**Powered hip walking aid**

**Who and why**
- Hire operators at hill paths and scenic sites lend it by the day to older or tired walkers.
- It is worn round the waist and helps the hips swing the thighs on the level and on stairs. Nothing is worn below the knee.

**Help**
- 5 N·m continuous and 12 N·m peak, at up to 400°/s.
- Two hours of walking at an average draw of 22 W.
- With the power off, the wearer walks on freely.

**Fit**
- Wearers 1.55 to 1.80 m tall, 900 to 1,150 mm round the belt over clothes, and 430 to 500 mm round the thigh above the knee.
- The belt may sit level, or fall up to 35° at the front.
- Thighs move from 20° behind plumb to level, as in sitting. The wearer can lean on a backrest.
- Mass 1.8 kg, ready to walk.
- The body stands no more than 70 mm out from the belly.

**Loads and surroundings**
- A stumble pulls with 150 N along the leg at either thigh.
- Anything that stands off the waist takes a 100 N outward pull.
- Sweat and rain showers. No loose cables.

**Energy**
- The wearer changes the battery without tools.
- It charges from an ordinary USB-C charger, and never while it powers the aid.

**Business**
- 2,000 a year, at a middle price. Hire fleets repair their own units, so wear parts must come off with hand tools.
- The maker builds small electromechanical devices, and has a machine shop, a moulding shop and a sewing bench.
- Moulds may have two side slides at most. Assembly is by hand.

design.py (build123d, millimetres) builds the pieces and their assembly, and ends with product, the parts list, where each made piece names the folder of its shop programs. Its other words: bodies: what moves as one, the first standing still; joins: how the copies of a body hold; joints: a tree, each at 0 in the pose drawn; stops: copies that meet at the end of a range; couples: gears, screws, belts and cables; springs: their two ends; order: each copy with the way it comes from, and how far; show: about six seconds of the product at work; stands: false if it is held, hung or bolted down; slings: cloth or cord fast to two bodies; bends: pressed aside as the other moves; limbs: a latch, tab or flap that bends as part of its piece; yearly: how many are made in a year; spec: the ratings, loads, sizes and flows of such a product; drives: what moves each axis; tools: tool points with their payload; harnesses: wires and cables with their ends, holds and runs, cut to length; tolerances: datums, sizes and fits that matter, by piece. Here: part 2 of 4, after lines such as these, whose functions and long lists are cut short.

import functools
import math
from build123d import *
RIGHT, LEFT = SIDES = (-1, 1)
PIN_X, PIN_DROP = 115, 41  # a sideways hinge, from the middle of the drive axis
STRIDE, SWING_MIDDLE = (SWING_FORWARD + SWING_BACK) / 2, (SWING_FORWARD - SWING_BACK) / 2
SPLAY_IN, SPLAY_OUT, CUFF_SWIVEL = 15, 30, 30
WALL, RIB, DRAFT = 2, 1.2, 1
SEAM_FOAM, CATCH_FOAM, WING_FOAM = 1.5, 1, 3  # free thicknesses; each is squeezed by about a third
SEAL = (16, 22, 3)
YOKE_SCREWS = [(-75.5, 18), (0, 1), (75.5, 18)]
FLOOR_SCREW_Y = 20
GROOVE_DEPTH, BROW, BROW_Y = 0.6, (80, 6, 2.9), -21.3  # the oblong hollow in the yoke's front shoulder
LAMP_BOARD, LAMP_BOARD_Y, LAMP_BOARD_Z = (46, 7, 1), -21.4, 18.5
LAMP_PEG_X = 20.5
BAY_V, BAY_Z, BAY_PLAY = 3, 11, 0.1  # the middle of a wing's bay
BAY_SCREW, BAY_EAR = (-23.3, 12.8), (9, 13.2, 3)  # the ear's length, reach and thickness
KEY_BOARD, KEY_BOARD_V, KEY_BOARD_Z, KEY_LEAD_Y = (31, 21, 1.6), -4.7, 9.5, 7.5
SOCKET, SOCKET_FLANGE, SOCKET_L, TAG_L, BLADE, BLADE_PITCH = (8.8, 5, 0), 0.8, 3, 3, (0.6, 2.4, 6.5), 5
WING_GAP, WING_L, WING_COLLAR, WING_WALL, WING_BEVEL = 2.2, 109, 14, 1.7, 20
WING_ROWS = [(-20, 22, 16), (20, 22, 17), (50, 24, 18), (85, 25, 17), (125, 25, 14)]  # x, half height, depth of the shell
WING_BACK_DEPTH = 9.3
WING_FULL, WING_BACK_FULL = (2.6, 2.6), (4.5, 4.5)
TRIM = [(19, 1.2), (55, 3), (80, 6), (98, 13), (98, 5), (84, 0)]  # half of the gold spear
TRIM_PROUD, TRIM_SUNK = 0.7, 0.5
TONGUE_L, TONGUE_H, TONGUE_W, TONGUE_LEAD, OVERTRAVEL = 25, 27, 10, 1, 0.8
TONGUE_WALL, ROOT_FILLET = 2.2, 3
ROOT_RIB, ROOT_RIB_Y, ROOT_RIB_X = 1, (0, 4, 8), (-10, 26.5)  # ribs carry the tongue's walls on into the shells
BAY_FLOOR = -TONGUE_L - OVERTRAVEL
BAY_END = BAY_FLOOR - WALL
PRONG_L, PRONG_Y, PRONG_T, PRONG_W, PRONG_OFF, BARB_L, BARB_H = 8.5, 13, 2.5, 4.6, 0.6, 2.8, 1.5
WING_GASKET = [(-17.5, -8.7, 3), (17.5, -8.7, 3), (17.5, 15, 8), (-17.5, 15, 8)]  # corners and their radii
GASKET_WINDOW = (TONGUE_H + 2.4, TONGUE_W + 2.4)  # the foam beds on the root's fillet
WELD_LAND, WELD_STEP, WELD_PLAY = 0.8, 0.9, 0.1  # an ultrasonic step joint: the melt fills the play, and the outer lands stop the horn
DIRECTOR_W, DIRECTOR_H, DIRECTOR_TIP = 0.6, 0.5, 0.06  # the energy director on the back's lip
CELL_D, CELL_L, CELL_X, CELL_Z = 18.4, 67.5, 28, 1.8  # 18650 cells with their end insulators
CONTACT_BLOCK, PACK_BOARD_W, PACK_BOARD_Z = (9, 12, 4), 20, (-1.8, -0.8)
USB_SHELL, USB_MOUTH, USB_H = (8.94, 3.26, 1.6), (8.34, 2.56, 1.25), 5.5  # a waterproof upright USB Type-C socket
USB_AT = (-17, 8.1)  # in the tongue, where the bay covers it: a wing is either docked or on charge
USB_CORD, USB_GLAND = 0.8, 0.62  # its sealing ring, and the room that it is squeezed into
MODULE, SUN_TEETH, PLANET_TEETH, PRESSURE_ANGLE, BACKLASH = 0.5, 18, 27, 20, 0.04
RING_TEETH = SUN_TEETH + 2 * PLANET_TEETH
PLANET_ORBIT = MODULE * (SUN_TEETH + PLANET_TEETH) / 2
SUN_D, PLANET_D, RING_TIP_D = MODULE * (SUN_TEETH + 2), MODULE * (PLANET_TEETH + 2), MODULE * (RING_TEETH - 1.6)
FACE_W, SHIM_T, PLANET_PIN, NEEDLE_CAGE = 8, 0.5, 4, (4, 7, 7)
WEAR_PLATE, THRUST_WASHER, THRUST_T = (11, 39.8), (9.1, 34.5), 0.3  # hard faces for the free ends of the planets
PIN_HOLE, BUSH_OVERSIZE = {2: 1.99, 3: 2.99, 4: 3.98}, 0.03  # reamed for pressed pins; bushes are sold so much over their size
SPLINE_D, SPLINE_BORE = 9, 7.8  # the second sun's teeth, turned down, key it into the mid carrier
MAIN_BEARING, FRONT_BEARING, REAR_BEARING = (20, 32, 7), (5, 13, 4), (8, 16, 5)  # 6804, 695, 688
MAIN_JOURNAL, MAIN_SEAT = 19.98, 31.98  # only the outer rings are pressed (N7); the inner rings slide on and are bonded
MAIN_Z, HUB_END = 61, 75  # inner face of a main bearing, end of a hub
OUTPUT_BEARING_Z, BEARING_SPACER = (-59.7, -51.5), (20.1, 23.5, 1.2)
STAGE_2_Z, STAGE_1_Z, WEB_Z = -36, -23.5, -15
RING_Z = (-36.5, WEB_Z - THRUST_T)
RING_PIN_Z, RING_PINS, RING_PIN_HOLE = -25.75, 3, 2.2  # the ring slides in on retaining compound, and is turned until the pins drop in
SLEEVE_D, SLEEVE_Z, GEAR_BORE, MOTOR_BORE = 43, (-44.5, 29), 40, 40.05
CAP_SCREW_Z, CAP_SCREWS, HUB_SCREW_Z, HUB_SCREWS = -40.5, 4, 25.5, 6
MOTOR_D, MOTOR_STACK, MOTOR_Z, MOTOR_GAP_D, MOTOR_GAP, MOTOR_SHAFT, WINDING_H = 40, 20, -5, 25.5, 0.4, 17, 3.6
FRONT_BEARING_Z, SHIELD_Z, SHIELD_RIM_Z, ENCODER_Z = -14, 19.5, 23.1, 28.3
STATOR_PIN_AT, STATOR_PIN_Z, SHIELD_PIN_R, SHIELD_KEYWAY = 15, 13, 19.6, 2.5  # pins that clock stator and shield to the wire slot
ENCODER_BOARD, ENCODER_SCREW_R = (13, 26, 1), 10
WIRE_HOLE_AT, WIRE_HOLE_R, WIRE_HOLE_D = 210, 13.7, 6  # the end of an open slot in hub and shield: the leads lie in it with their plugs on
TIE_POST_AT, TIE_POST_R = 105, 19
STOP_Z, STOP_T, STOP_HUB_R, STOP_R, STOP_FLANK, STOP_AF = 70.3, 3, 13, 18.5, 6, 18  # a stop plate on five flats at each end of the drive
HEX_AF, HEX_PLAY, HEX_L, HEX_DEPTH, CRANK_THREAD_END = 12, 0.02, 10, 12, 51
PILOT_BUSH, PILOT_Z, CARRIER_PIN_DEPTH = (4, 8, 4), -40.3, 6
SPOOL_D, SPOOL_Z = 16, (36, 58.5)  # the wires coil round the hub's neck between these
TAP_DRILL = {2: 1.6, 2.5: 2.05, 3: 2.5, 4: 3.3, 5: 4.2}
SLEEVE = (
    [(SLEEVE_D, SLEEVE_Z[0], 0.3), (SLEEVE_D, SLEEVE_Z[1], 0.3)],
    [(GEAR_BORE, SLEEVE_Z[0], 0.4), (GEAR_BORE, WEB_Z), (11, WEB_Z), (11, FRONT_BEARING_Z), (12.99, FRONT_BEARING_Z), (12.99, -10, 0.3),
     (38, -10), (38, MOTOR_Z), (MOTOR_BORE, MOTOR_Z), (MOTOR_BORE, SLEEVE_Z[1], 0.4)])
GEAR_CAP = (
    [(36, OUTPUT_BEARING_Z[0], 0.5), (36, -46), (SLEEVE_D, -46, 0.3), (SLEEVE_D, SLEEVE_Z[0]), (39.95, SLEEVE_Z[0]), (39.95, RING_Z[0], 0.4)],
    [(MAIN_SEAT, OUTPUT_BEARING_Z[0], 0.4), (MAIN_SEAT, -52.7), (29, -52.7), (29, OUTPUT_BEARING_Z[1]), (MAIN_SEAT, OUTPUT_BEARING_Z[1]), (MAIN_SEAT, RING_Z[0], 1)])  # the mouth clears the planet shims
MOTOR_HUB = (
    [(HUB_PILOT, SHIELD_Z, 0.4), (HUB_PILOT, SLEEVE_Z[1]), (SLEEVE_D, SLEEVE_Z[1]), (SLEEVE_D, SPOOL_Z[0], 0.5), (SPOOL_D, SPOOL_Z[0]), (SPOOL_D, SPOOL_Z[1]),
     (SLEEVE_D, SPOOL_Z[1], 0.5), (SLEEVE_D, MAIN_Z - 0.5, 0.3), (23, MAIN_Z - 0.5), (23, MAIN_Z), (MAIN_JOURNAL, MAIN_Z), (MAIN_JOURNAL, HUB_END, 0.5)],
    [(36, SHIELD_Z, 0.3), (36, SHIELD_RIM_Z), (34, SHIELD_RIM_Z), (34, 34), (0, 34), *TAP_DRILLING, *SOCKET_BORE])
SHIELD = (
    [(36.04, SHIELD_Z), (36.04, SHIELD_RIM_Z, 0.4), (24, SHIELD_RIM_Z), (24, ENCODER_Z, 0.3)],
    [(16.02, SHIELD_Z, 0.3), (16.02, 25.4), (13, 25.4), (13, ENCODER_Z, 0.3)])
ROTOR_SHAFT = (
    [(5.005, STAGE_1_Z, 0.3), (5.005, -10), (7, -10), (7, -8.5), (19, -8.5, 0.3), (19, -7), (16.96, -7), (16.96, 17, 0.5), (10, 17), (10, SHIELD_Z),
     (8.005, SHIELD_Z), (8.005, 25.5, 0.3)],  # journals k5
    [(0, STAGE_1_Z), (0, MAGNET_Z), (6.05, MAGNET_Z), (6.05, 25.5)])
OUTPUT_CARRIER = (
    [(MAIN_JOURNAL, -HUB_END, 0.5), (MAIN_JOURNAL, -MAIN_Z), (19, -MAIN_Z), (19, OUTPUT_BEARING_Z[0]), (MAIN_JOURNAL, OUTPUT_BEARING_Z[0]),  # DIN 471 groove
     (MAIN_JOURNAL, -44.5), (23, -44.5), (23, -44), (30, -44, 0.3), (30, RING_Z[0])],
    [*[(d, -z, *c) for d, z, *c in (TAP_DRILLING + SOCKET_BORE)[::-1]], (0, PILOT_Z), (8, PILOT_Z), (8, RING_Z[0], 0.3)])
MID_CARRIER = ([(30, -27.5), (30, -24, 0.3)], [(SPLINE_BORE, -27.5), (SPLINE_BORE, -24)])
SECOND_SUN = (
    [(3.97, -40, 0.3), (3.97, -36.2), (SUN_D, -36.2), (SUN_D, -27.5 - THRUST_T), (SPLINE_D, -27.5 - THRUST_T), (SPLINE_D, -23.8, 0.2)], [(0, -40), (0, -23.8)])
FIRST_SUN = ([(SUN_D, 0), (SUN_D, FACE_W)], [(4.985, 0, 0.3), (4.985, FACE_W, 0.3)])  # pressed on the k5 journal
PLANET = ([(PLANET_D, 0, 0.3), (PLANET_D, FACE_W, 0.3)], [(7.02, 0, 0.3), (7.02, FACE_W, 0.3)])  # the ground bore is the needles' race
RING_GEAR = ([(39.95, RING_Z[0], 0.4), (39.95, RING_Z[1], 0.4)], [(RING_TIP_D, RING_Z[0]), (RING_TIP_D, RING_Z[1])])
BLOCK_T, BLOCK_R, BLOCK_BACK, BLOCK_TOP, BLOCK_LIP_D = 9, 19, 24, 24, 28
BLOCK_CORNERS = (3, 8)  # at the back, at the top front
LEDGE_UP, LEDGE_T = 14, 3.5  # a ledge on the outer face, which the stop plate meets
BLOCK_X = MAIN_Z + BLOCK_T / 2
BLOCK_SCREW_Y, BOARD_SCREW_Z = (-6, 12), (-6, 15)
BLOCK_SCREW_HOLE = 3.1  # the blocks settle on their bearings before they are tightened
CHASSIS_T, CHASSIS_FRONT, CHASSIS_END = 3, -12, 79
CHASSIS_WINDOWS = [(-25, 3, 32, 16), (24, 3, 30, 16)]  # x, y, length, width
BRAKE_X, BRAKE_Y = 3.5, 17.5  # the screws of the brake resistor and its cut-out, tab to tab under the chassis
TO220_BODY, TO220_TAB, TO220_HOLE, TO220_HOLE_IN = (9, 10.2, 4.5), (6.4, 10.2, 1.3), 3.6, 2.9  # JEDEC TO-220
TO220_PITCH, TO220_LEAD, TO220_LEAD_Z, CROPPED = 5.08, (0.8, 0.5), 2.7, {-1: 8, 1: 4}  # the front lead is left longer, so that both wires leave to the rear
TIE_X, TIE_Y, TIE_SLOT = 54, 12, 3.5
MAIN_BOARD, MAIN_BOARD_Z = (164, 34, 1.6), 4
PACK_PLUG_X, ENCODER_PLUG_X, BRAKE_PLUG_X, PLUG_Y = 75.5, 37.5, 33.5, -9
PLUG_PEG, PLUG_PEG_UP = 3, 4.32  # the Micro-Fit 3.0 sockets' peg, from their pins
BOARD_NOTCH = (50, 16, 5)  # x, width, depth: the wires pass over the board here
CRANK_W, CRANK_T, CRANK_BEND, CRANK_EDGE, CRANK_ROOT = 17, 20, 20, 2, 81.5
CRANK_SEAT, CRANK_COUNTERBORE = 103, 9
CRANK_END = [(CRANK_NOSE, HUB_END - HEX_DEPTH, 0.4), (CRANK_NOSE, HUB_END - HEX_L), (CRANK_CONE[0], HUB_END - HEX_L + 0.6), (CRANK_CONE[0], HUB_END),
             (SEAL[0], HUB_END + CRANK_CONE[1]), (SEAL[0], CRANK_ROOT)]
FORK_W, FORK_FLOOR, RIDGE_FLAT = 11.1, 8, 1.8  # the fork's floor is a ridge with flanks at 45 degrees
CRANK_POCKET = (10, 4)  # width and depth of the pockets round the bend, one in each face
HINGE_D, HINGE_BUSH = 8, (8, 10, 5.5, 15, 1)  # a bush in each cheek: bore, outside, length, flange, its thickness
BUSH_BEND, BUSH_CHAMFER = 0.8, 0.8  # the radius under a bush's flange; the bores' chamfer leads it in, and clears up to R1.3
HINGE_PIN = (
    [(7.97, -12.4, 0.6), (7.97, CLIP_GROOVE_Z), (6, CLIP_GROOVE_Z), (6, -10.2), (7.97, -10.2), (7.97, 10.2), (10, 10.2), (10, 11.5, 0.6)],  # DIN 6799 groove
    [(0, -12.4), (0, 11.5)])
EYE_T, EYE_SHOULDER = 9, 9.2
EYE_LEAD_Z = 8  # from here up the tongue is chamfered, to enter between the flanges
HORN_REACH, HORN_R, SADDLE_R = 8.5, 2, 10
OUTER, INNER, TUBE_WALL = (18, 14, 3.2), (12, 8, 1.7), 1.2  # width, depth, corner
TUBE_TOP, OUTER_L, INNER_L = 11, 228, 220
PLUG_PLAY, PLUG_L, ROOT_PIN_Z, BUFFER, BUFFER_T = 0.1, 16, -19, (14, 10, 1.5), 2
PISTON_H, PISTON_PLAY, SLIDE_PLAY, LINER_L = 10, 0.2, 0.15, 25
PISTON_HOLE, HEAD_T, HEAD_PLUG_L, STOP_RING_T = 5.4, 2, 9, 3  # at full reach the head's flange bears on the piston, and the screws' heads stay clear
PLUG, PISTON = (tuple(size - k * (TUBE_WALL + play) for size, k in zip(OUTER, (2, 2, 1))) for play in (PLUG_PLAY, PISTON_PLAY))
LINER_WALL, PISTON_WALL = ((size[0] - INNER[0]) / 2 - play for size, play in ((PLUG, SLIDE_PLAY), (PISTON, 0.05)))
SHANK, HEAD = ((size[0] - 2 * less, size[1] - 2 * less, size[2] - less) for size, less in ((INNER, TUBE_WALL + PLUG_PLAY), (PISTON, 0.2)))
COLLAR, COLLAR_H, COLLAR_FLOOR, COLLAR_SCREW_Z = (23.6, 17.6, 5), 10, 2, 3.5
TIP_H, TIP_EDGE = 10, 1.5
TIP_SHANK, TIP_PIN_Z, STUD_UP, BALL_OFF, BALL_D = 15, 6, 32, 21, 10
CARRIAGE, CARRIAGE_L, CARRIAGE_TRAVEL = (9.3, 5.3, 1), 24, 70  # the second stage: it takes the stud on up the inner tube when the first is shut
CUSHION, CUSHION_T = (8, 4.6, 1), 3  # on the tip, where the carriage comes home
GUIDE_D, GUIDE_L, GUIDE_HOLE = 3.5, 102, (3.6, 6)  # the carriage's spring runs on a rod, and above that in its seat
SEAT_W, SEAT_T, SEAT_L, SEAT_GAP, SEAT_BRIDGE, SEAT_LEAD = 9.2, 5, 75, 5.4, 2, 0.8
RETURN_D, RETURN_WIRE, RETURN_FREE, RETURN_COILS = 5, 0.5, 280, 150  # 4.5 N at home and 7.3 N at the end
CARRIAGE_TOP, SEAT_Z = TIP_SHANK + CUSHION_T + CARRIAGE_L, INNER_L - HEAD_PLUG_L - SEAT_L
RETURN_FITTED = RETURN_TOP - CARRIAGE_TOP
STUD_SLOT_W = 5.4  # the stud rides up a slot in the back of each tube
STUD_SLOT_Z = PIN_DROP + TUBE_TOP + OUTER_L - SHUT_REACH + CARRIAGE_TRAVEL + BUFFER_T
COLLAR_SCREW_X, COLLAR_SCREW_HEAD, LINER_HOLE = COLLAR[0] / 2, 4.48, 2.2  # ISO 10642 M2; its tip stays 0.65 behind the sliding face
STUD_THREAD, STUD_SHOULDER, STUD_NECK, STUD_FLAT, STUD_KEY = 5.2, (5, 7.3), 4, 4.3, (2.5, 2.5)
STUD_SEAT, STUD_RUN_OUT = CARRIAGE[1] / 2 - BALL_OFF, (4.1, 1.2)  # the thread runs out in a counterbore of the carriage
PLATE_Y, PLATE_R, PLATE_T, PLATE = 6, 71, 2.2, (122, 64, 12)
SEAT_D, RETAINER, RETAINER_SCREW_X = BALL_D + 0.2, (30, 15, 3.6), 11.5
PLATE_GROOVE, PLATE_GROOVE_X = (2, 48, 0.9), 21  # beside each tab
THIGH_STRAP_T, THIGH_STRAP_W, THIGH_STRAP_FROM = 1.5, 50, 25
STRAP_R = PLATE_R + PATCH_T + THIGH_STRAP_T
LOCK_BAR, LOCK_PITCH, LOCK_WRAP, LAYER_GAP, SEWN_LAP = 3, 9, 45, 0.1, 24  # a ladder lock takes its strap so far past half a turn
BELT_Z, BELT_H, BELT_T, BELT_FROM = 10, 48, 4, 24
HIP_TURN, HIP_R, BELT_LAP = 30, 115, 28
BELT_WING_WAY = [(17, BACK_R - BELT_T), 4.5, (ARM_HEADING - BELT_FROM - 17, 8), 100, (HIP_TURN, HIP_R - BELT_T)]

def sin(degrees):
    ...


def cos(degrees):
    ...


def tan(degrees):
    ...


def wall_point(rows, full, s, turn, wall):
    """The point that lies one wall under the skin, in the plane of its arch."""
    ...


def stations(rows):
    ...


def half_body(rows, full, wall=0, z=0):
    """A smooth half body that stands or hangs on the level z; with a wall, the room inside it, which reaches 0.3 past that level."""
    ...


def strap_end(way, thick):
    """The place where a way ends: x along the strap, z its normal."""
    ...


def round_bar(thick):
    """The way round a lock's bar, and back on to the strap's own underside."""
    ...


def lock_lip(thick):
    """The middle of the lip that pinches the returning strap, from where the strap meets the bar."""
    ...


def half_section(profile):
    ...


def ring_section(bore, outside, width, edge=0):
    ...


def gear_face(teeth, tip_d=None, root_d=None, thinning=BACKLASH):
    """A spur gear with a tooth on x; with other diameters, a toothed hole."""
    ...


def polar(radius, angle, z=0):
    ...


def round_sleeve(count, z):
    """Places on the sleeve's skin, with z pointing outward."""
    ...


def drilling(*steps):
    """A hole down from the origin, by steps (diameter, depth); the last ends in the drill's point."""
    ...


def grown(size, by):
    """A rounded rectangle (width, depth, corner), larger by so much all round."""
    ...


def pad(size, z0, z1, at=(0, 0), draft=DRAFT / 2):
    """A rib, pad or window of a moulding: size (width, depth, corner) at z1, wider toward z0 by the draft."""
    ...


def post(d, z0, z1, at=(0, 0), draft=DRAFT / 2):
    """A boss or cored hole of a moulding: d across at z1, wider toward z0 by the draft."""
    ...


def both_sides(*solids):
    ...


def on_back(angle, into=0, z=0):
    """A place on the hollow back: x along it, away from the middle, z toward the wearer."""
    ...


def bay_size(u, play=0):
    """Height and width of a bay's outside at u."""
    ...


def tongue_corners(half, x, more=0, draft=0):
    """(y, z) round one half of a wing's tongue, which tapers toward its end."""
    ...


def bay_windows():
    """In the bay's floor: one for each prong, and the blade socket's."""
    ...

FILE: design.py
def make_bay():
    """Guides a wing's tongue all round, and holds the blade socket in line with it: x up, y outward, the mouth on z = 0."""
    ear_l, reach, ear_t = BAY_EAR
    with BuildPart() as bay:
        add([pad(bay_size(0), BAY_END, 0), pad((ear_t, reach, 0), BAY_END, BAY_END + ear_l, (0, -reach / 2))])
        for z, play in ((BAY_FLOOR, BAY_PLAY), (-0.8, BAY_PLAY), (0, BAY_PLAY + 0.4)):
            with BuildSketch(Plane.XY.offset(z)):
                Polygon(*[corner for half in (1, -1) for corner in tongue_corners(half, z, play)[1:-1]], align=None)
        loft(ruled=True, mode=Mode.SUBTRACT)
        add([*bay_windows(), pad(grown(SOCKET, 1.1), BAY_FLOOR, BAY_FLOOR - SOCKET_FLANGE)], mode=Mode.SUBTRACT)
        with Locations(Plane.YZ * Pos(BAY_V - BAY_SCREW[1], BAY_SCREW[0])):
            Hole(1.5)
    return bay.part


def make_blade_socket():
    """z points at the wing, from the bay's floor."""
    down, up = (Align.CENTER, Align.CENTER, Align.MAX), (Align.CENTER, Align.CENTER, Align.MIN)
    with BuildPart() as socket:
        Box(*SOCKET[:2], SOCKET_L, align=down)
        Box(*grown(SOCKET, 1)[:2], SOCKET_FLANGE, align=down)
        with GridLocations(BLADE_PITCH, 0, 2, 1):
            Box(*BLADE, align=up)
            Box(*BLADE[:2], SOCKET_L + TAG_L, align=down)  # solder tags
        chamfer(socket.edges().group_by(Axis.Z)[-1].filter_by(Axis.Y), 0.2)
    return socket.part


# ======== Battery wings
def wing_rows(half):
    return [(x, -high, x, high, depth if half > 0 else -WING_BACK_DEPTH) for x, high, depth in WING_ROWS]


@functools.cache
def wing_skin(half, wall=0):
    return half_body(wing_rows(half), WING_FULL if half > 0 else WING_BACK_FULL, wall)


def tongue(half, wall):
    """Half a tongue with its lead-in, or the room in it."""
    end = wall - TONGUE_L
    rows = [(end, -wall)] if wall else [(end, -TONGUE_LEAD), (end + TONGUE_LEAD, 0)]
    with BuildPart(mode=Mode.PRIVATE) as plug:
        for x, more in rows + [(WING_GAP + 2 * WING_WALL, -wall)]:
            with BuildSketch(Plane.YZ.offset(x)):
                Polygon(*tongue_corners(half, x, more, DRAFT), align=None)
        loft(ruled=True)
        split(bisect_by=Plane((end + 0.02, 0, 0), z_dir=(cos(DRAFT), 0, -half * sin(DRAFT))))
    return plug.part


def usb_window():
    """The gland of the socket's sealing ring, with a lead-in from inside."""
    inside = TONGUE_W / 2 - TONGUE_WALL
    return pad(grown(USB_SHELL, USB_GLAND), inside + 0.1, TONGUE_W / 2 + 0.5, USB_AT, 0).fuse(pad(grown(USB_SHELL, USB_GLAND), inside - 0.4, inside + 0.1, USB_AT, 30))


def wing_body(half, wall=0):
    """The outer (half 1) or the inner half (-1) of a wing with its tongue, or the room in it."""
    with BuildPart(mode=Mode.PRIVATE) as body:
        with BuildSketch(Plane.XZ):  # seen from above: the rear end is bevelled
            Polygon(*[(x + z * tan(lean), half * z) for x, lean, z in ((WING_GAP + wall, DRAFT, -1), (WING_L - wall, -WING_BEVEL, -1), (WING_L - wall, -WING_BEVEL, 30), (WING_GAP + wall, DRAFT, 30))], align=None)
        extrude(amount=40, both=True)
        add(wing_skin(half, wall), mode=Mode.INTERSECT)
        add(tongue(half, wall and TONGUE_WALL))
        if not wall:
            at_root = lambda p: abs(p.X - WING_GAP) < 0.2 and abs(p.Y) < TONGUE_H / 2 + 0.1
            fillet(body.edges().filter_by(lambda edge: at_root(edge @ 0) and at_root(edge @ 1)), ROOT_FILLET)
    return body.part


def contact_window(half):
    return pad((TONGUE_WALL + 1, CONTACT_BLOCK[1] + 0.2, 0), -half * 2 * WELD_STEP, half * (CONTACT_BLOCK[2] / 2 + 0.1), (TONGUE_WALL / 2 - TONGUE_L, 0))


def trim_prism(more=0):
    outward = [(-1, 1), (0, 1), (0, 1), (1, 2), (1, -1), (4, 0)]
    points = [(x + more * dx, y + more * dy) for (x, y), (dx, dy) in zip(TRIM, outward)]
    with BuildPart(mode=Mode.PRIVATE) as prism:
        with BuildSketch(Plane.XY.offset(5)):
            with BuildLine():
                Line((points[0][0], 0), points[0])
                Spline(*points[:4])
                Polyline(*points[3:])
                mirror(about=Plane.XZ)
            make_face()
        extrude(amount=20, dir=(0, 0, 1))
    return prism.part


def root_ribs(half):
    """Five ribs on the tongue's wide wall, which leave room for the board, and its two side walls carried on to the cells."""
    (start, end), skin = ROOT_RIB_X, half * 20
    wide = [pad((end - start, ROOT_RIB, 0), skin, half * (0.03 - PACK_BOARD_Z[0]), ((start + end) / 2, y)) for y in sorted({side * y for y in ROOT_RIB_Y for side in SIDES})]
    return wide + [pad((end - WING_GAP, RIB, 0), skin, -half, ((WING_GAP + end) / 2, side * (TONGUE_H - TONGUE_WALL) / 2)) for side in SIDES]


def weld_line(inset, z):
    """A wing's outline at its seam, so far inside the skin."""
    rows, near, far = wing_rows(1), WING_GAP + inset, WING_L - inset
    rim = Edge.make_spline([wall_point(rows, WING_FULL, s, 180, inset) for s in stations(rows)])
    side = [rim.intersect(Plane.YZ.offset(near + (far - near) * k / 8))[0] for k in range(9)]
    half = [(x, TONGUE_H / 2 + x * tan(DRAFT / 2) - inset) for x in (inset - TONGUE_L, near)] + [(p.X, p.Y) for p in side]
    upper, lower = ([(x, way * y, z) for x, y in half] for way in (1, -1))
    front = Wire.make_polygon(lower[2::-1] + upper[:3], close=False)
    return Wire([*front.edges(), Edge.make_spline(upper[2:]), Edge.make_line(upper[-1], lower[-1]), Edge.make_spline(lower[:1:-1])])


def energy_director():
    """A ridge of 60 degrees all round the lip; 0.4 of it melts away."""
    middle, foot = (WELD_LAND + WELD_PLAY + WING_WALL) / 2, WELD_STEP - WELD_PLAY
    outer, inner = (Solid.make_loft([weld_line(middle + way * DIRECTOR_W / 2, foot), weld_line(middle + way * DIRECTOR_TIP / 2, foot + DIRECTOR_H)], ruled=True) for way in (-1, 1))
    return outer.cut(inner, contact_window(-1))


def wing_half(half):
    """Either wing fits either arm, so it has a prong above and below."""
    tip, edge = -TONGUE_L - PRONG_L, PRONG_Y
    with BuildPart(mode=Mode.PRIVATE) as shell:
        add(wing_body(half))
        add([wing_body(half, WING_WALL).cut(*root_ribs(half)), contact_window(half)], mode=Mode.SUBTRACT)
        with BuildSketch():  # prongs
            Polygon((1.3 - TONGUE_L, edge), (tip + 0.6, edge), (tip, edge - 0.6), (tip, edge - PRONG_T + 0.3), (tip + 1.8, edge - PRONG_T - BARB_H + 0.1),
                    (tip + BARB_L, edge - PRONG_T - BARB_H + 0.1), (tip + BARB_L, edge - PRONG_T + 0.1), (1.3 - TONGUE_L, edge - PRONG_T + 0.1), align=None)
            mirror(about=Plane.XZ)
        extrude(amount=PRONG_W / 2 + half * PRONG_OFF, dir=(0, 0, half))
    return shell.part


def make_wing_shell():
    with BuildPart() as shell:
        add(wing_half(1))
        seam = Solid.make_box(0.8, 60, 30, Plane((WING_COLLAR, -30, 2)))  # sets the collar off
        add([cutter.cut(wing_skin(1, TRIM_SUNK)) for cutter in (trim_prism(0.15), seam)], mode=Mode.SUBTRACT)
        extrude(Face(weld_line(WELD_LAND, 0)), WELD_STEP, dir=(0, 0, 1), mode=Mode.SUBTRACT)  # takes the back's lip
        add(pad((RIB, 2 * BLADE_PITCH, 0), TONGUE_W / 2 - 1, PACK_BOARD_Z[1] + 0.2, (CONTACT_BLOCK[0] - TONGUE_L + RIB / 2 + 0.08, 0)))  # backs the contact block
        add(usb_window(), mode=Mode.SUBTRACT)
    return shell.part


def make_wing_back():
    """As moulded, with its energy director."""
    with BuildPart() as back:
        add(wing_half(-1))
        rim = back.faces().filter_by(Plane.XY).sort_by(Axis.Z)[-1]
        extrude(rim & Face(weld_line(WELD_LAND + WELD_PLAY, 0)), WELD_STEP - WELD_PLAY, dir=(0, 0, 1))  # the lip
        add(energy_director())
        add(pad((USB_SHELL[0], RIB, 0), 1 - TONGUE_W / 2, PACK_BOARD_Z[0] - 0.03, USB_AT))  # takes the push of the plug
    return back.part


def make_wing_trim():
    with BuildPart() as trim:
        add(trim_prism())
        add(wing_skin(1, -TRIM_PROUD), mode=Mode.INTERSECT)
        add(wing_skin(1, TRIM_SUNK - 0.05), mode=Mode.SUBTRACT)
    return trim.part


def make_wing_gasket():
    """Closes the bay round the tongue, and holds the barb against the catch's tooth."""
    with BuildPart() as gasket:
        with BuildSketch() as flat:
            Polygon(*[corner[:2] for corner in WING_GASKET], align=None)
            for x, y, radius in WING_GASKET:
                fillet(flat.vertices().sort_by_distance((x, y, 0))[0], radius)
            Rectangle(*GASKET_WINDOW, mode=Mode.SUBTRACT)
        extrude(amount=WING_FOAM)
    return gasket.part


def make_pack_cells():
    with BuildPart() as cells:
        with BuildSketch(Plane.YZ):
            with Locations((-CELL_D / 2 - 0.05, 0), (CELL_D / 2 + 0.05, 0)):
                Circle(CELL_D / 2)
        extrude(amount=CELL_L)
        chamfer(cells.edges().filter_by(GeomType.CIRCLE), 0.4)
        with Locations((CELL_L + 0.1, 0)):
            Box(0.2, CELL_D + 6, 6)  # nickel strip
    return cells.part


def make_pack_board():
    """The protection and charger board with its strips to the cells, its charging socket, and the contact block that takes the blades."""
    start, z = TONGUE_WALL + 0.15 - TONGUE_L, sum(PACK_BOARD_Z) / 2
    with BuildPart() as board:
        with Locations(((start + CELL_X - 0.2) / 2, 0, z)):
            Box(CELL_X - 0.2 - start, PACK_BOARD_W, 1)
        with Locations((CELL_X - 0.15, -CELL_D / 2, 1), (CELL_X - 0.15, CELL_D / 2, 1)):
            Box(0.3, 5, 8)
        with Locations((2, 0, z + 1.2)), GridLocations(14, 9, 2, 2):
            Box(5, 4, 1.5)  # protector, its switches, charger and coil
        with Locations((CONTACT_BLOCK[0] / 2 - TONGUE_L, 0)):
            Box(*CONTACT_BLOCK)
        slot = [(0, 1.3), (1, 0.6), (3, 0.6), (3.8, BLADE[0] / 2), (4.6, BLADE[0] / 2), (5.4, 0.6), (7.5, 0.6)]  # a funnel, then two sprung leaves
        with BuildSketch():
            with Locations((-TONGUE_L, -BLADE_PITCH / 2), (-TONGUE_L, BLADE_PITCH / 2)):
                Polygon(*[(x, -y) for x, y in slot], *slot[::-1], align=None)
        extrude(amount=BLADE[1] / 2 + 0.4, both=True, mode=Mode.SUBTRACT)
        with BuildSketch(Plane((*USB_AT, PACK_BOARD_Z[1]))):
            RectangleRounded(*USB_SHELL)
            RectangleRounded(*USB_MOUTH, mode=Mode.SUBTRACT)
            Rectangle(6.7, 0.7)
        extrude(amount=USB_H)
    return board.part


def make_socket_seal():
    with BuildPart() as seal:
        extrude(tube_section(grown(USB_SHELL, USB_CORD), USB_CORD), USB_CORD / 2, both=True)
        fillet(seal.faces().filter_by(Plane.XY).edges(), 0.4 * USB_CORD)
    return seal.part


# ======== Gearmotor
def hex_socket(side):
    """Takes a crank's hexagon."""
    return Solid.extrude(Face(Wire.make_polygon([polar(HEX_AF / 2 / cos(30), 30 + 60 * k, side * HUB_END) for k in range(6)])), (0, 0, -side * (HEX_L + 0.5)))


def stator_pin_place():
    return Rot(0, 0, STATOR_PIN_AT) * round_sleeve(1, STATOR_PIN_Z)[0]


def make_sleeve():
    with BuildPart() as sleeve:
        revolve(half_section(SLEEVE))
        with Locations(*round_sleeve(CAP_SCREWS, CAP_SCREW_Z), *round_sleeve(HUB_SCREWS, HUB_SCREW_Z)):
            Hole(1.3, 4)
        with Locations(*round_sleeve(RING_PINS, RING_PIN_Z), stator_pin_place()):
            Hole(PIN_HOLE[2] / 2, 4)
    return sleeve.part


def make_gear_cap():
    with BuildPart() as cap:
        revolve(half_section(GEAR_CAP))
        with Locations(*round_sleeve(CAP_SCREWS, CAP_SCREW_Z)):
            Hole(1.25, 8)  # M2.5
    return cap.part


def stop_seat(play=0):
    """Five flats of a hexagon on a journal, so that a stop plate fits one way only: its lug is on x."""
    with BuildSketch(mode=Mode.PRIVATE) as seat:
        Circle(MAIN_JOURNAL / 2 + play)
        with PolarLocations(STOP_AF / 2 + play, 5, 60, 300):
            Rectangle(STOP_AF, STOP_AF, align=(Align.MIN, Align.CENTER), mode=Mode.SUBTRACT)
    return seat.sketch


def stop_flats(side):
    corner = (STOP_AF / 2, -STOP_AF / 2, min(side * STOP_Z, side * HUB_END))
    return [Rot(0, 0, SWING_MIDDLE + 60 * k) * Solid.make_box(2, STOP_AF, HUB_END - STOP_Z, Plane(corner)) for k in range(1, 6)]


def stop_outline():
    """At each end of the swing one flank of the lug lies flat on the block's ledge."""
    flank = [polar(LEDGE_UP, 180 - STRIDE) + polar(along, 90 - STRIDE) for along in (STOP_FLANK, STOP_R)]
    half = [(p.X, p.Y) for p in (polar(STOP_HUB_R - 0.5, 105), *flank)]
    with BuildSketch(mode=Mode.PRIVATE) as plate:
        Polygon(*[(x, -y) for x, y in half], *half[::-1], align=None)
        Circle(STOP_R, mode=Mode.INTERSECT)
        Circle(STOP_HUB_R)
    return plate.sketch


def make_stop_plate():
    with BuildPart() as plate:
        extrude(stop_outline(), STOP_T, dir=(0, 0, 1))
        extrude(stop_seat(HEX_PLAY), STOP_T, dir=(0, 0, 1), mode=Mode.SUBTRACT)
    return plate.part


def wire_slot():
    """Open to the rim, along x."""
    with BuildPart(mode=Mode.PRIVATE) as slot:
        with BuildSketch(Plane.XY.offset(SHIELD_Z)):
            SlotCenterPoint((SLEEVE_D / 2, 0), (WIRE_HOLE_R, 0), WIRE_HOLE_D)
        extrude(amount=SPOOL_Z[0] - SHIELD_Z)
    return slot.part


def make_motor_hub():
    with BuildPart() as hub:
        revolve(half_section(MOTOR_HUB))
        add([hex_socket(LEFT), *stop_flats(LEFT), Rot(0, 0, WIRE_HOLE_AT) * wire_slot()], mode=Mode.SUBTRACT)
        with Locations(*round_sleeve(HUB_SCREWS, HUB_SCREW_Z)):
            Hole(1.25, 8)  # M2.5
        with Locations(Rot(0, 0, WIRE_HOLE_AT) * Pos(-SHIELD_PIN_R, 0, SHIELD_Z)):
            Box(6, SHIELD_KEYWAY, 2 * (SHIELD_RIM_Z - SHIELD_Z), mode=Mode.SUBTRACT)
        with Locations(polar(TIE_POST_R, TIE_POST_AT, SPOOL_Z[0])):
            add(drilling((PIN_HOLE[2], 4.5)), mode=Mode.SUBTRACT)
        with Locations(polar(TIE_POST_R, TIE_POST_AT, SPOOL_Z[1])):
            Hole(1.25, 6)  # the way in for the tie post
    return hub.part


def shield_pin_place():
    """The outer end of the shield's pin, with z pointing outward."""
    return Plane((-SHIELD_PIN_R, 0, (SHIELD_Z + SHIELD_RIM_Z) / 2), z_dir=(-1, 0, 0)).location


def make_shield():
    with BuildPart() as shield:
        revolve(half_section(SHIELD))
        add([wire_slot(), shield_pin_place() * drilling((PIN_HOLE[2], 4.5))], mode=Mode.SUBTRACT)
        with Locations((0, -ENCODER_SCREW_R, ENCODER_Z), (0, ENCODER_SCREW_R, ENCODER_Z)):
            add(drilling((2, 5), (1.6, 6.5)), mode=Mode.SUBTRACT)  # M2
    return shield.part


def make_rotor_shaft():
    with BuildPart() as shaft:
        revolve(half_section(ROTOR_SHAFT))
    return shaft.part


def ring_teeth():
    return gear_face(RING_TEETH, MODULE * (RING_TEETH + 2.5), RING_TIP_D, -BACKLASH)


def carrier_spline():
    return gear_face(SUN_TEETH, SPLINE_D + 0.05, SPLINE_BORE, 0)


def spur_gear(profile, teeth):
    ends = [z for d, z, *_ in profile[0] if d >= MODULE * teeth]
    with BuildPart(mode=Mode.PRIVATE) as gear:
        revolve(half_section(([(d + 0.1 * (d == MODULE * (teeth + 2)), *rest) for d, *rest in profile[0]], profile[1])))
        with BuildSketch(Plane.XY.offset(ends[0])):
            Circle(MODULE * teeth)
            add(gear_face(teeth), mode=Mode.SUBTRACT)
        extrude(amount=ends[-1] - ends[0], mode=Mode.SUBTRACT)
    return gear.part


def make_first_sun():
    return spur_gear(FIRST_SUN, SUN_TEETH)


def make_second_sun():
    return spur_gear(SECOND_SUN, SUN_TEETH)


def make_planet():
    return spur_gear(PLANET, PLANET_TEETH)


def make_ring_gear():
    with BuildPart() as ring:
        revolve(half_section((RING_GEAR[0], [(0, z) for z in RING_Z])))
        extrude(Pos(0, 0, RING_Z[0]) * ring_teeth(), RING_Z[1] - RING_Z[0], dir=(0, 0, 1), mode=Mode.SUBTRACT)
        with Locations(*round_sleeve(RING_PINS, RING_PIN_Z)):
            Hole(RING_PIN_HOLE / 2, 7)
    return ring.part


def make_wear_plate():
    return make_ring(*WEAR_PLATE, THRUST_T)


def make_thrust_washer():
    return make_ring(*THRUST_WASHER, THRUST_T)

def make_bearing_spacer():
    return make_ring(*BEARING_SPACER)


def make_mid_carrier():
    with BuildPart() as carrier:
        revolve(half_section((MID_CARRIER[0], [(0, z) for _, z in MID_CARRIER[1]])))
        extrude(Pos(0, 0, STAGE_2_Z) * carrier_spline(), STAGE_1_Z - STAGE_2_Z, dir=(0, 0, 1), mode=Mode.SUBTRACT)
        with Locations((0, 0, STAGE_1_Z)), PolarLocations(PLANET_ORBIT, 3):
            Hole(PIN_HOLE[PLANET_PIN] / 2, 10)
    return carrier.part


def make_output_carrier():
    with BuildPart() as carrier:
        revolve(half_section(OUTPUT_CARRIER))
        add([hex_socket(RIGHT), *stop_flats(RIGHT)], mode=Mode.SUBTRACT)
        with Locations((0, 0, RING_Z[0])), PolarLocations(PLANET_ORBIT, 3):
            add(drilling((PIN_HOLE[PLANET_PIN], CARRIER_PIN_DEPTH)), mode=Mode.SUBTRACT)
    return carrier.part


def make_motor_stack():
    with BuildPart() as stack:
        revolve(ring_section(MOTOR_GAP_D, MOTOR_D, MOTOR_STACK))
        with Locations((0, 0, MOTOR_STACK / 2)), PolarLocations(MOTOR_GAP_D / 2, 12):
            Box(2.4, 1.2, MOTOR_STACK, mode=Mode.SUBTRACT)  # slot mouths
        with Locations((0, 0, MOTOR_STACK / 2)), PolarLocations(MOTOR_D / 2, 1, STATOR_PIN_AT):
            Box(3.2, 2.1, MOTOR_STACK, mode=Mode.SUBTRACT)  # keyway
    return stack.part


def make_motor_windings():
    with BuildPart() as windings:
        for z in (-WINDING_H, MOTOR_STACK):
            revolve(Pos(0, 0, z) * ring_section(MOTOR_GAP_D + 1.5, MOTOR_D - 4, WINDING_H, 0.6))
        with Locations((0, 0, -WINDING_H), (0, 0, MOTOR_STACK + WINDING_H)), PolarLocations(16, 12, 15):
            Box(8, 0.8, 1.5 * WINDING_H, mode=Mode.SUBTRACT)  # between the coils
    return windings.part


def make_motor_rotor():
    with BuildPart() as rotor:
        revolve(Pos(0, 0, -2) * ring_section(MOTOR_SHAFT, MOTOR_GAP_D - 2 * MOTOR_GAP, MOTOR_STACK + 4, 0.3))
        with Locations((0, 0, MOTOR_STACK / 2)), PolarLocations(MOTOR_GAP_D / 2 - MOTOR_GAP, 14):
            Box(4.2, 0.5, MOTOR_STACK + 4, mode=Mode.SUBTRACT)  # between the magnets
    return rotor.part


# ======== Chassis and boards
def block_outline():
    with BuildSketch(mode=Mode.PRIVATE) as block:
        Polygon((-BLOCK_R, -BLOCK_R), (BLOCK_BACK, -BLOCK_R), (BLOCK_BACK, BLOCK_TOP), (-BLOCK_R, BLOCK_TOP), align=None)
        (low, high), back = (group.sort_by(Axis.Y) for group in block.vertices().group_by(Axis.X))
        for corners, radius in ((back, BLOCK_CORNERS[0]), ([high], BLOCK_CORNERS[1]), ([low], BLOCK_R)):
            fillet([block.vertices().sort_by_distance(corner)[0] for corner in corners], radius)
    return block.sketch


def block_taps(side):
    """(mouth, way in, thread, its depth) of the tapped holes for chassis, main board and housing."""
    z = side * BLOCK_T / 2
    return ([((y, BLOCK_TOP, z), (0, -1, 0), 2.5, 6) for y in BLOCK_SCREW_Y] + [((BLOCK_BACK, up, z), (-1, 0, 0), 2.5, 5.2) for up in BOARD_SCREW_Z]
            + [((FLOOR_SCREW_Y, -BLOCK_R, z), (0, 1, 0), 2.5, 5.2)])


def bearing_block(side):
    """x toward the wearer, y up, z along the drive axis from the inner face."""
    seat_d, seat_depth = MAIN_SEAT, MAIN_BEARING[2]
    with BuildPart(mode=Mode.PRIVATE) as block:
        extrude(block_outline(), BLOCK_T + LEDGE_T, dir=(0, 0, side))
        with Locations((0, LEDGE_UP, side * (BLOCK_T + LEDGE_T))):
            Box(3 * BLOCK_BACK, 2 * BLOCK_TOP, 2 * LEDGE_T, align=(Align.CENTER, Align.MAX, Align.CENTER), mode=Mode.SUBTRACT)
        seat = [(seat_d + 0.8, 0), (seat_d, side * 0.4), (seat_d, side * seat_depth), (BLOCK_LIP_D, side * seat_depth), (BLOCK_LIP_D, side * BLOCK_T)]
        revolve(half_section((seat, [(0, 0), (0, side * BLOCK_T)])), mode=Mode.SUBTRACT)
        for mouth, way, thread, depth in block_taps(side):
            add(Plane(mouth, z_dir=-Vector(way)) * drilling((thread, depth), (TAP_DRILL[thread], depth + 1.5)), mode=Mode.SUBTRACT)
    return block.part


def make_right_block():
    return bearing_block(RIGHT)


def make_left_block():
    return bearing_block(LEFT)


def chassis_blank():
    with BuildSketch(mode=Mode.PRIVATE) as blank:
        half = [(MAIN_Z + BLOCK_T + 1, CHASSIS_FRONT), (CHASSIS_END, 12), (CHASSIS_END, BLOCK_BACK - 1)]
        Polygon(*half, *[(-x, y) for x, y in half[::-1]], align=None)
        fillet(blank.vertices(), 4)
        for x, y, length, width in CHASSIS_WINDOWS:
            with Locations((x, y)):
                RectangleRounded(length, width, 5, mode=Mode.SUBTRACT)
        with Locations((-TIE_X, TIE_Y), (TIE_X, TIE_Y)), GridLocations(2 * TIE_SLOT, 0, 2, 1):
            Circle(TIE_SLOT / 2, mode=Mode.SUBTRACT)  # for cable ties
    return blank.sketch


def make_chassis():
    with BuildPart() as chassis:
        extrude(chassis_blank(), CHASSIS_T)
        with Locations(*[(x, y, CHASSIS_T) for x, y in YOKE_SCREWS]):
            Hole(1.25)  # M2.5
        with Locations(*[(side * BLOCK_X, y, CHASSIS_T) for side in SIDES for y in BLOCK_SCREW_Y]):
            Hole(BLOCK_SCREW_HOLE / 2)
        with Locations(*[(side * BRAKE_X, BRAKE_Y, CHASSIS_T) for side in SIDES]):
            Hole(1.5)  # M3
    return chassis.part


def lead_end(side, lead, short=0):
    """The end of a TO-220 case's front (lead -1) or rear lead (1)."""
    return Vector(side * (TO220_TAB[0] - TO220_HOLE_IN + TO220_BODY[0] + CROPPED[lead] - short), lead * TO220_PITCH / 2, -TO220_LEAD_Z)


def make_to220(side):
    """It hangs under z = 0 by the hole in its tab, with its leads toward that side."""
    with BuildPart() as case:
        for size, x in ((TO220_TAB, TO220_TAB[0] / 2), (TO220_BODY, TO220_TAB[0] + TO220_BODY[0] / 2)):
            with Locations((side * (x - TO220_HOLE_IN), 0, -size[2] / 2)):
                Box(*size)
        for lead, length in CROPPED.items():
            with Locations(lead_end(side, lead, length / 2)):
                Box(length, *TO220_LEAD)
        Hole(TO220_HOLE / 2)
    return case.part


def make_main_board():
    length, width, thick = MAIN_BOARD
    with BuildPart() as board:
        with BuildSketch() as flat:
            Rectangle(length, width)
            chamfer(flat.vertices().group_by(Axis.Y)[0], 4)
            with Locations(*[(side * BOARD_NOTCH[0], width / 2) for side in SIDES]):
                Rectangle(BOARD_NOTCH[1], 2 * BOARD_NOTCH[2], mode=Mode.SUBTRACT)
            fillet(flat.vertices(), 1.5)
            with Locations(*[(side * BLOCK_X, z - MAIN_BOARD_Z) for side in SIDES for z in BOARD_SCREW_Z]):
                Circle(1.35, mode=Mode.SUBTRACT)
            with Locations(*[(x, PLUG_Y + PLUG_PEG_UP) for x in (-PACK_PLUG_X, -BOARD_NOTCH[0], PACK_PLUG_X)]):
                Circle(PLUG_PEG / 2, mode=Mode.SUBTRACT)
        extrude(amount=thick)
    return board.part


def make_encoder_board():
    with BuildPart() as board:
        with BuildSketch():
            RectangleRounded(*ENCODER_BOARD[:2], 3)
            with Locations((0, -ENCODER_SCREW_R), (0, ENCODER_SCREW_R)):
                Circle(1.1, mode=Mode.SUBTRACT)
        extrude(amount=ENCODER_BOARD[2])
    return board.part


def make_key_board():
    length, width, thick = KEY_BOARD
    with BuildPart() as board:
        with BuildSketch() as flat:
            Rectangle(length, width)
            with Locations(*[(side * length / 2, -width / 2) for side in SIDES]):
                Rectangle(5.8, 4, mode=Mode.SUBTRACT)  # shoulders that stand in the ribs' slots
            fillet(flat.vertices(), 0.5)
        extrude(amount=thick)
    return board.part


def make_lamp_board():
    with BuildPart() as board:
        with BuildSketch():
            RectangleRounded(*LAMP_BOARD[:2], 1)
            with Locations((-LAMP_PEG_X, 0), (LAMP_PEG_X, 0)):
                Circle(0.8, mode=Mode.SUBTRACT)
        extrude(amount=LAMP_BOARD[2])
    return board.part


# ======== Cranks and rods
def crank_outline(root=CRANK_ROOT):
    """Seen from the front; the origin is where the drive axis meets the rod's."""
    with BuildSketch(mode=Mode.PRIVATE) as elbow:
        half, x = CRANK_W / 2, root - PIN_X
        with BuildLine():
            Polyline((-CRANK_BEND, half), (x, half), (x, -half), (-CRANK_BEND, -half))
            RadiusArc((-CRANK_BEND, -half), (-half, -CRANK_BEND), CRANK_BEND - half)
            Line((-half, -CRANK_BEND), (-half, -PIN_DROP))
            ThreePointArc((-half, -PIN_DROP), (0, -PIN_DROP - half), (half, -PIN_DROP))
            Line((half, -PIN_DROP), (half, -CRANK_BEND))
            RadiusArc((half, -CRANK_BEND), (-CRANK_BEND, half), -CRANK_BEND - half)
        make_face()
    return elbow.sketch


def crank_end():
    """The turned end, along the crank's x."""
    rows = [(d, x - PIN_X, *edge) for d, x, *edge in CRANK_END]
    return rows, [(0, rows[0][1]), (0, rows[-1][1])]


def make_crank():
    with BuildPart() as crank:
        revolve(Plane.YZ * half_section(crank_end()), Axis.X)
        with BuildSketch(Plane.YZ.offset(HUB_END - PIN_X)):
            Circle(SEAL[0])
            RegularPolygon(HEX_AF / 2 - HEX_PLAY, 6, major_radius=False, mode=Mode.SUBTRACT)
        extrude(amount=-HEX_L, mode=Mode.SUBTRACT)
        extrude(Plane.XZ * crank_outline(), CRANK_T / 2, both=True)
        rims = crank.edges().group_by(Axis.Y)
        fillet((rims[0] + rims[-1]).filter_by(lambda e: e.center().X > CRANK_ROOT - PIN_X + 1), CRANK_EDGE)
        with Locations(Plane.YZ.offset(CRANK_W)):
            CounterBoreHole(2.75, CRANK_COUNTERBORE / 2, CRANK_W + PIN_X - CRANK_SEAT)
        with BuildSketch(Plane.XZ.shift_origin((0, 0, FORK_FLOOR - PIN_DROP))):
            flank = [(RIDGE_FLAT / 2, 0), ((RIDGE_FLAT + CRANK_W) / 2, CRANK_W / 2), (CRANK_W, -2 * CRANK_W)]
            Polygon(*flank[::-1], *[(-x, z) for x, z in flank], align=None)
        extrude(amount=FORK_W / 2, both=True, mode=Mode.SUBTRACT)
        with Locations(Plane.XZ * Pos(0, -PIN_DROP)):
            Hole(HINGE_BUSH[1] / 2)
        mouths = crank.edges(Select.LAST).filter_by(GeomType.CIRCLE).sort_by(Axis.Y)
        chamfer(mouths[1:-1], BUSH_CHAMFER)
        for face in SIDES:
            with BuildSketch(Plane.XZ.offset(face * (CRANK_T / 2 - CRANK_POCKET[1]))):
                SlotArc(Edge.make_three_point_arc((0, -CRANK_BEND), polar(CRANK_BEND, 45) - (CRANK_BEND, CRANK_BEND), (-CRANK_BEND, 0)), CRANK_POCKET[0])
            extrude(amount=face * CRANK_T, mode=Mode.SUBTRACT)
    return crank.part


def make_hinge_pin():
    with BuildPart() as pin:
        revolve(half_section(HINGE_PIN))
    return pin.part


def eye_outline():
    """The root's tongue, with x outward: at each end of the splay a horn meets a flank of the fork's ridge."""
    touch = 45 - math.degrees(math.asin(((FORK_FLOOR - RIDGE_FLAT / 2) * cos(45) - HORN_R) / HORN_REACH))
    outer, inner, side = polar(HORN_REACH, 90 - touch - SPLAY_OUT), polar(HORN_REACH, 90 + touch + SPLAY_IN), Vector(HORN_R, 0)
    saddle = (outer + inner) / 2 + (outer + inner).normalized() * math.sqrt((HORN_R + SADDLE_R) ** 2 - (outer - inner).length ** 2 / 4)
    brows = [horn + (saddle - horn).normalized() * HORN_R for horn in (outer, inner)]
    with BuildSketch(mode=Mode.PRIVATE) as eye:
        with BuildLine():
            Polyline(inner - side, (inner.X - HORN_R, -EYE_SHOULDER), (outer.X + HORN_R, -EYE_SHOULDER), outer + side)
            RadiusArc(outer + side, brows[0], -HORN_R)
            RadiusArc(*brows, SADDLE_R)
            RadiusArc(brows[1], inner - side, -HORN_R)
        make_face()
    return eye.sketch


def make_rod_root():
    with BuildPart() as root:
        extrude(Plane.XZ * eye_outline(), EYE_T / 2, both=True)
        for side in SIDES:
            split(bisect_by=Plane((0, side * EYE_T / 2, EYE_LEAD_Z), z_dir=(0, -side, -1)))
        with BuildSketch(Plane.XY.offset(-TUBE_TOP)):
            RectangleRounded(*OUTER)
        extrude(amount=TUBE_TOP - EYE_SHOULDER)
        with BuildSketch(Plane.XY.offset(-TUBE_TOP)):
            RectangleRounded(*PLUG)
        extrude(amount=-PLUG_L)
        chamfer(root.edges().group_by(Axis.Z)[0], 0.4)
        with Locations(Plane.XZ):
            Hole(HINGE_D / 2)  # the pin slides in
        with Locations(Plane.YZ * Pos(0, ROOT_PIN_Z)):
            Hole(PIN_HOLE[3] / 2)
    return root.part


def make_rod_buffer():
    """Under the root's plug, where the telescope shuts."""
    with BuildPart() as buffer:
        with BuildSketch():
            RectangleRounded(*BUFFER)
        extrude(amount=BUFFER_T)
    return buffer.part


def tube_section(size, wall):
    with BuildSketch(mode=Mode.PRIVATE) as section:
        RectangleRounded(*size)
        RectangleRounded(*grown(size, -wall), mode=Mode.SUBTRACT)
    return section.sketch


def stud_slot():
    """The ball stud's way up the back of a rod."""
    with BuildPart(mode=Mode.PRIVATE) as slot:
        with BuildSketch(Plane.XZ):
            SlotCenterToCenter(2 * STUD_SLOT_Z, STUD_SLOT_W, rotation=90)
        extrude(amount=-OUTER[1])
    return slot.part


def make_outer_tube():
    """z runs up from its lower end."""
    with BuildPart() as tube:
        extrude(tube_section(OUTER, TUBE_WALL), OUTER_L)
        with Locations(Plane.YZ * Pos(0, OUTER_L + TUBE_TOP + ROOT_PIN_Z)):
            Hole(1.5)
        with Locations(Plane.YZ * Pos(0, COLLAR_SCREW_Z)):
            Hole(1)  # M2
        add(stud_slot(), mode=Mode.SUBTRACT)
    return tube.part


def carriage_slot():
    """In the inner tube's back; the stud's shoulder stops on its upper end."""
    low, high = STUD_UP - STUD_SHOULDER[0] / 2 - CUSHION_T / 2, STUD_UP + CARRIAGE_TRAVEL + STUD_SHOULDER[0] / 2
    with BuildSketch(mode=Mode.PRIVATE) as slot:
        with Locations((0, (low + high) / 2)):
            SlotOverall(high - low, STUD_SLOT_W, rotation=90)
    return Plane.XZ.offset(-INNER[1] / 2) * slot.face()


def make_inner_tube():
    with BuildPart() as tube:
        extrude(tube_section(INNER, TUBE_WALL), INNER_L)
        with Locations(Plane.YZ * Pos(0, INNER_L - PISTON_H / 2)):
            Hole(1.3)
        with Locations(Plane.YZ * Pos(0, TIP_PIN_Z)):
            Hole(1)
        extrude(carriage_slot(), INNER[1] / 2, dir=(0, -1, 0), mode=Mode.SUBTRACT)
    return tube.part


def make_liner():
    """Guides the inner tube, and meets the stop ring at full reach."""
    with BuildPart() as liner:
        extrude(tube_section(PLUG, LINER_WALL), LINER_L)
        with Locations(Plane.YZ * Pos(0, COLLAR_SCREW_Z)):
            Hole(LINER_HOLE / 2)  # for the tips of the collar screws
        add(stud_slot(), mode=Mode.SUBTRACT)
    return liner.part


def collar_gap():
    """Lets the ball stud pass."""
    return pad((STUD_SLOT_W, 8, 0), COLLAR_H - COLLAR_FLOOR, -COLLAR_FLOOR, (0, OUTER[1] / 2))


def collar_screw_hole(side):
    sunk = (COLLAR_SCREW_HEAD - 2.2) / 2
    section = half_section(([(2.2, -3), (2.2, -sunk), (COLLAR_SCREW_HEAD + 1, 0.5), (COLLAR_SCREW_HEAD + 1, 30)], [(0, -3), (0, 30)]))
    return Pos(side * COLLAR_SCREW_X, 0, COLLAR_SCREW_Z) * Rot(0, side * 90, 0) * Solid.revolve(section, 360, Axis.Z)


def make_collar():
    """The outer tube ends on z = 0."""
    top = COLLAR_H - COLLAR_FLOOR
    with BuildPart() as collar:
        add(pad(COLLAR, top, -COLLAR_FLOOR))
        fillet(collar.edges().group_by(Axis.Z)[0], 1.2)
        add([pad(grown(OUTER, PLUG_PLAY), top, 0), pad(grown(INNER, SLIDE_PLAY + 0.05), 0, -COLLAR_FLOOR)], mode=Mode.SUBTRACT)
        add([collar_gap(), *map(collar_screw_hole, SIDES)], mode=Mode.SUBTRACT)
    return collar.part


def make_piston():
    """A glide ring round the top of the inner tube."""
    with BuildPart() as piston:
        extrude(tube_section(PISTON, PISTON_WALL), PISTON_H)
        with Locations(Plane.YZ * Pos(0, PISTON_H / 2)):
            Hole(PISTON_HOLE / 2)
    return piston.part


def make_piston_head():
    """Screwed into the inner tube, which ends on z = 0; its flange backs the whole end of the piston."""
    with BuildPart() as head:
        with BuildSketch():
            RectangleRounded(*HEAD)
        extrude(amount=HEAD_T)
        with BuildSketch():
            RectangleRounded(*SHANK)
        extrude(amount=-HEAD_PLUG_L)
        ends = head.edges().group_by(Axis.Z)
        chamfer(ends[0] + ends[-1], 0.3)
        with Locations(Plane.YZ * Pos(0, -PISTON_H / 2)):
            Hole(1.25)  # M2.5
    return head.part


def make_stop_ring():
    """Rides on the inner tube under the piston, and buffers the stop at full reach."""
    with BuildPart() as ring:
        with BuildSketch():
            RectangleRounded(*HEAD)
            RectangleRounded(*INNER, mode=Mode.SUBTRACT)
        extrude(amount=STOP_RING_T)
    return ring.part


def make_carriage():
    """Slides greased in the inner tube, whose lower end is on z = 0, and carries the ball stud."""
    with BuildPart() as carriage:
        with BuildSketch(Plane.XY.offset(CARRIAGE_TOP)):
            RectangleRounded(*CARRIAGE)
        extrude(amount=-CARRIAGE_L)
        chamfer(carriage.faces().filter_by(Plane.XY).edges(), 0.3)
        with Locations(Plane.XZ * Pos(0, STUD_UP, -CARRIAGE[1] / 2) * Rot(180, 0, 0)):
            CounterBoreHole(2, STUD_RUN_OUT[0] / 2, STUD_RUN_OUT[1])  # M4
        with Locations((0, 0, CARRIAGE_TOP)):
            add(drilling(GUIDE_HOLE), mode=Mode.SUBTRACT)
    return carriage.part


def make_carriage_cushion():
    with BuildPart() as cushion:
        with BuildSketch():
            RectangleRounded(*CUSHION)
        extrude(amount=CUSHION_T)
    return cushion.part


def make_carriage_spring():
    return make_ring(RETURN_D - 2 * RETURN_WIRE, RETURN_D, RETURN_FITTED)


def make_guide_rod():
    return make_ring(0, GUIDE_D, GUIDE_L, 0.5)


def make_guide_sleeve():
    """The spring runs between its two legs, and holds its bridge against the piston head."""
    with BuildPart() as sleeve:
        with BuildSketch(Plane.XZ.offset(-SEAT_T / 2)) as outline:
            Rectangle(SEAT_W, SEAT_L, align=(Align.CENTER, Align.MIN))
            Rectangle(SEAT_GAP, SEAT_L - SEAT_BRIDGE, align=(Align.CENTER, Align.MIN), mode=Mode.SUBTRACT)
            mouth, _, back = outline.vertices().group_by(Axis.Y)
            chamfer(mouth.sort_by(Axis.X)[1:3] + back, SEAT_LEAD)
        extrude(amount=SEAT_T, taper=DRAFT)
    return sleeve.part


def make_tip():
    with BuildPart() as tip:
        with BuildSketch():
            RectangleRounded(*INNER)
        extrude(amount=-TIP_H)
        fillet(tip.edges().group_by(Axis.Z)[0], TIP_EDGE)
        with BuildSketch():
            RectangleRounded(*SHANK)
        extrude(amount=TIP_SHANK)
        chamfer(tip.edges().group_by(Axis.Z)[-1], 0.3)
        with Locations(Plane.YZ * Pos(0, TIP_PIN_Z)):
            Hole(PIN_HOLE[2] / 2)
    return tip.part


# ======== Cuffs
def stud_corners():
    """(radius, z) from the stud's thread end up to where the neck meets the ball, whose middle is the origin."""
    seat = STUD_SEAT
    end, (shoulder_d, shoulder_h), neck = seat - STUD_THREAD, STUD_SHOULDER, STUD_NECK / 2
    return [(1.5, end), (2, end + 0.5), (2, seat), (shoulder_d / 2, seat), (shoulder_d / 2, seat + shoulder_h),
            (neck, seat + shoulder_h + 2), (neck, -math.sqrt(BALL_D**2 / 4 - neck**2))]


def make_ball_stud():
    """The thread runs out with no relief groove under the shoulder."""
    corners, crown = stud_corners(), (math.sqrt(BALL_D**2 / 4 - STUD_FLAT**2), STUD_FLAT)
    with BuildPart() as stud:
        with BuildSketch(Plane.XZ) as section:
            with BuildLine():
                Polyline(crown, (0, STUD_FLAT), (0, corners[0][1]), *corners)
                ThreePointArc(corners[-1], (BALL_D / 2, 0), crown)
            make_face()
            fillet(section.vertices().sort_by_distance((*corners[-1], 0))[0], 1)
        revolve(axis=Axis.Z)
        with Locations((0, 0, STUD_FLAT)):
            add(drilling((STUD_KEY[0], STUD_KEY[1] + 0.3)), mode=Mode.SUBTRACT)
        with BuildSketch(Plane.XY.offset(STUD_FLAT)):  # for a 2.5 mm hexagon key
            RegularPolygon(STUD_KEY[0] / 2 + 0.02, 6, major_radius=False)
        extrude(amount=-STUD_KEY[1], mode=Mode.SUBTRACT)
    return stud.part


def thigh_cylinder(radius):
    return Solid.make_cylinder(radius, 200, Plane((0, PLATE_Y + PLATE_R, -100), x_dir=(0, 1, 0)))


def make_cuff_plate():
    front = Plane.XZ.location
    with BuildPart() as plate:
        add(front * pad(PLATE, -PLATE_R, 0))
        add(thigh_cylinder(PLATE_R), mode=Mode.INTERSECT)
        add(both_sides((front * pad(PLATE_GROOVE, 0, -2 * PLATE_Y, (PLATE_GROOVE_X, 0))).cut(thigh_cylinder(PLATE_R - GROOVE_DEPTH))), mode=Mode.SUBTRACT)
        add([front * post(SEAT_D + 3.3, -9, 0), front * pad((2 * RETAINER_SCREW_X, 1.6, 0), -10, -0.5)])  # the ball's seat
        add([front * post(5.2, -10, 0, (side * RETAINER_SCREW_X, 0)) for side in SIDES])
        add([thigh_cylinder(PLATE_R - PLATE_T)] + [front * post(1.6, 1, -10, (side * RETAINER_SCREW_X, 0)) for side in SIDES], mode=Mode.SUBTRACT)
        Sphere(SEAT_D / 2, rotation=(90, 0, 0), mode=Mode.SUBTRACT)
    return plate.part


def retainer_mouth(z):
    return STUD_NECK / 2 / cos(CUFF_SWIVEL) + z * tan(CUFF_SWIVEL) + 0.35


def make_retainer():
    """Closes the socket over the ball; its cone stops the stud's neck."""
    length, width, thick = RETAINER
    with BuildPart() as retainer:
        add(pad((length, width, 6), 0, thick, draft=DRAFT))
        Sphere(SEAT_D / 2, mode=Mode.SUBTRACT)
        Cone(retainer_mouth(0), retainer_mouth(thick), thick, align=(Align.CENTER, Align.CENTER, Align.MIN), mode=Mode.SUBTRACT)
        add([post(2.4, 0, thick, (side * RETAINER_SCREW_X, 0)) for side in SIDES], mode=Mode.SUBTRACT)
    return retainer.part


def on_thigh(radius, angle, way=1):
    """A place round a cuff: x along the band, z toward the thigh."""
    return Plane(Vector(0, PLATE_Y + PLATE_R) + polar(radius, angle - 90), polar(way, angle), polar(1, angle + 90)).location


# ======== Pads, belt and straps: each is cut flat and laid along its way
def belt_start(side):
    return on_back(side * BELT_FROM, z=BELT_Z)


def on_hip(side, angle, out=0):
    """A place on the outside of the belt, so many degrees past the end of a belt wing."""
    return belt_start(side) * strap_end(BELT_WING_WAY[:-1] + [(HIP_TURN + angle, HIP_R - BELT_T)], BELT_T) * Pos(0, 0, -out)


def doubled_back(gap, arc):
    """From the thigh lock's bar back along the cuff, so far off the strap, to so many degrees from the bar."""
    lead = math.degrees(math.acos((STRAP_R + LAYER_GAP - LOCK_BAR) / (STRAP_R + gap - LOCK_BAR)))
    straight = (STRAP_R + gap - LOCK_BAR) * sin(lead) + lock_lip(THIGH_STRAP_T).X
    return [*round_bar(THIGH_STRAP_T), straight, (-lead, LOCK_BAR), (lead - arc, STRAP_R + gap)]
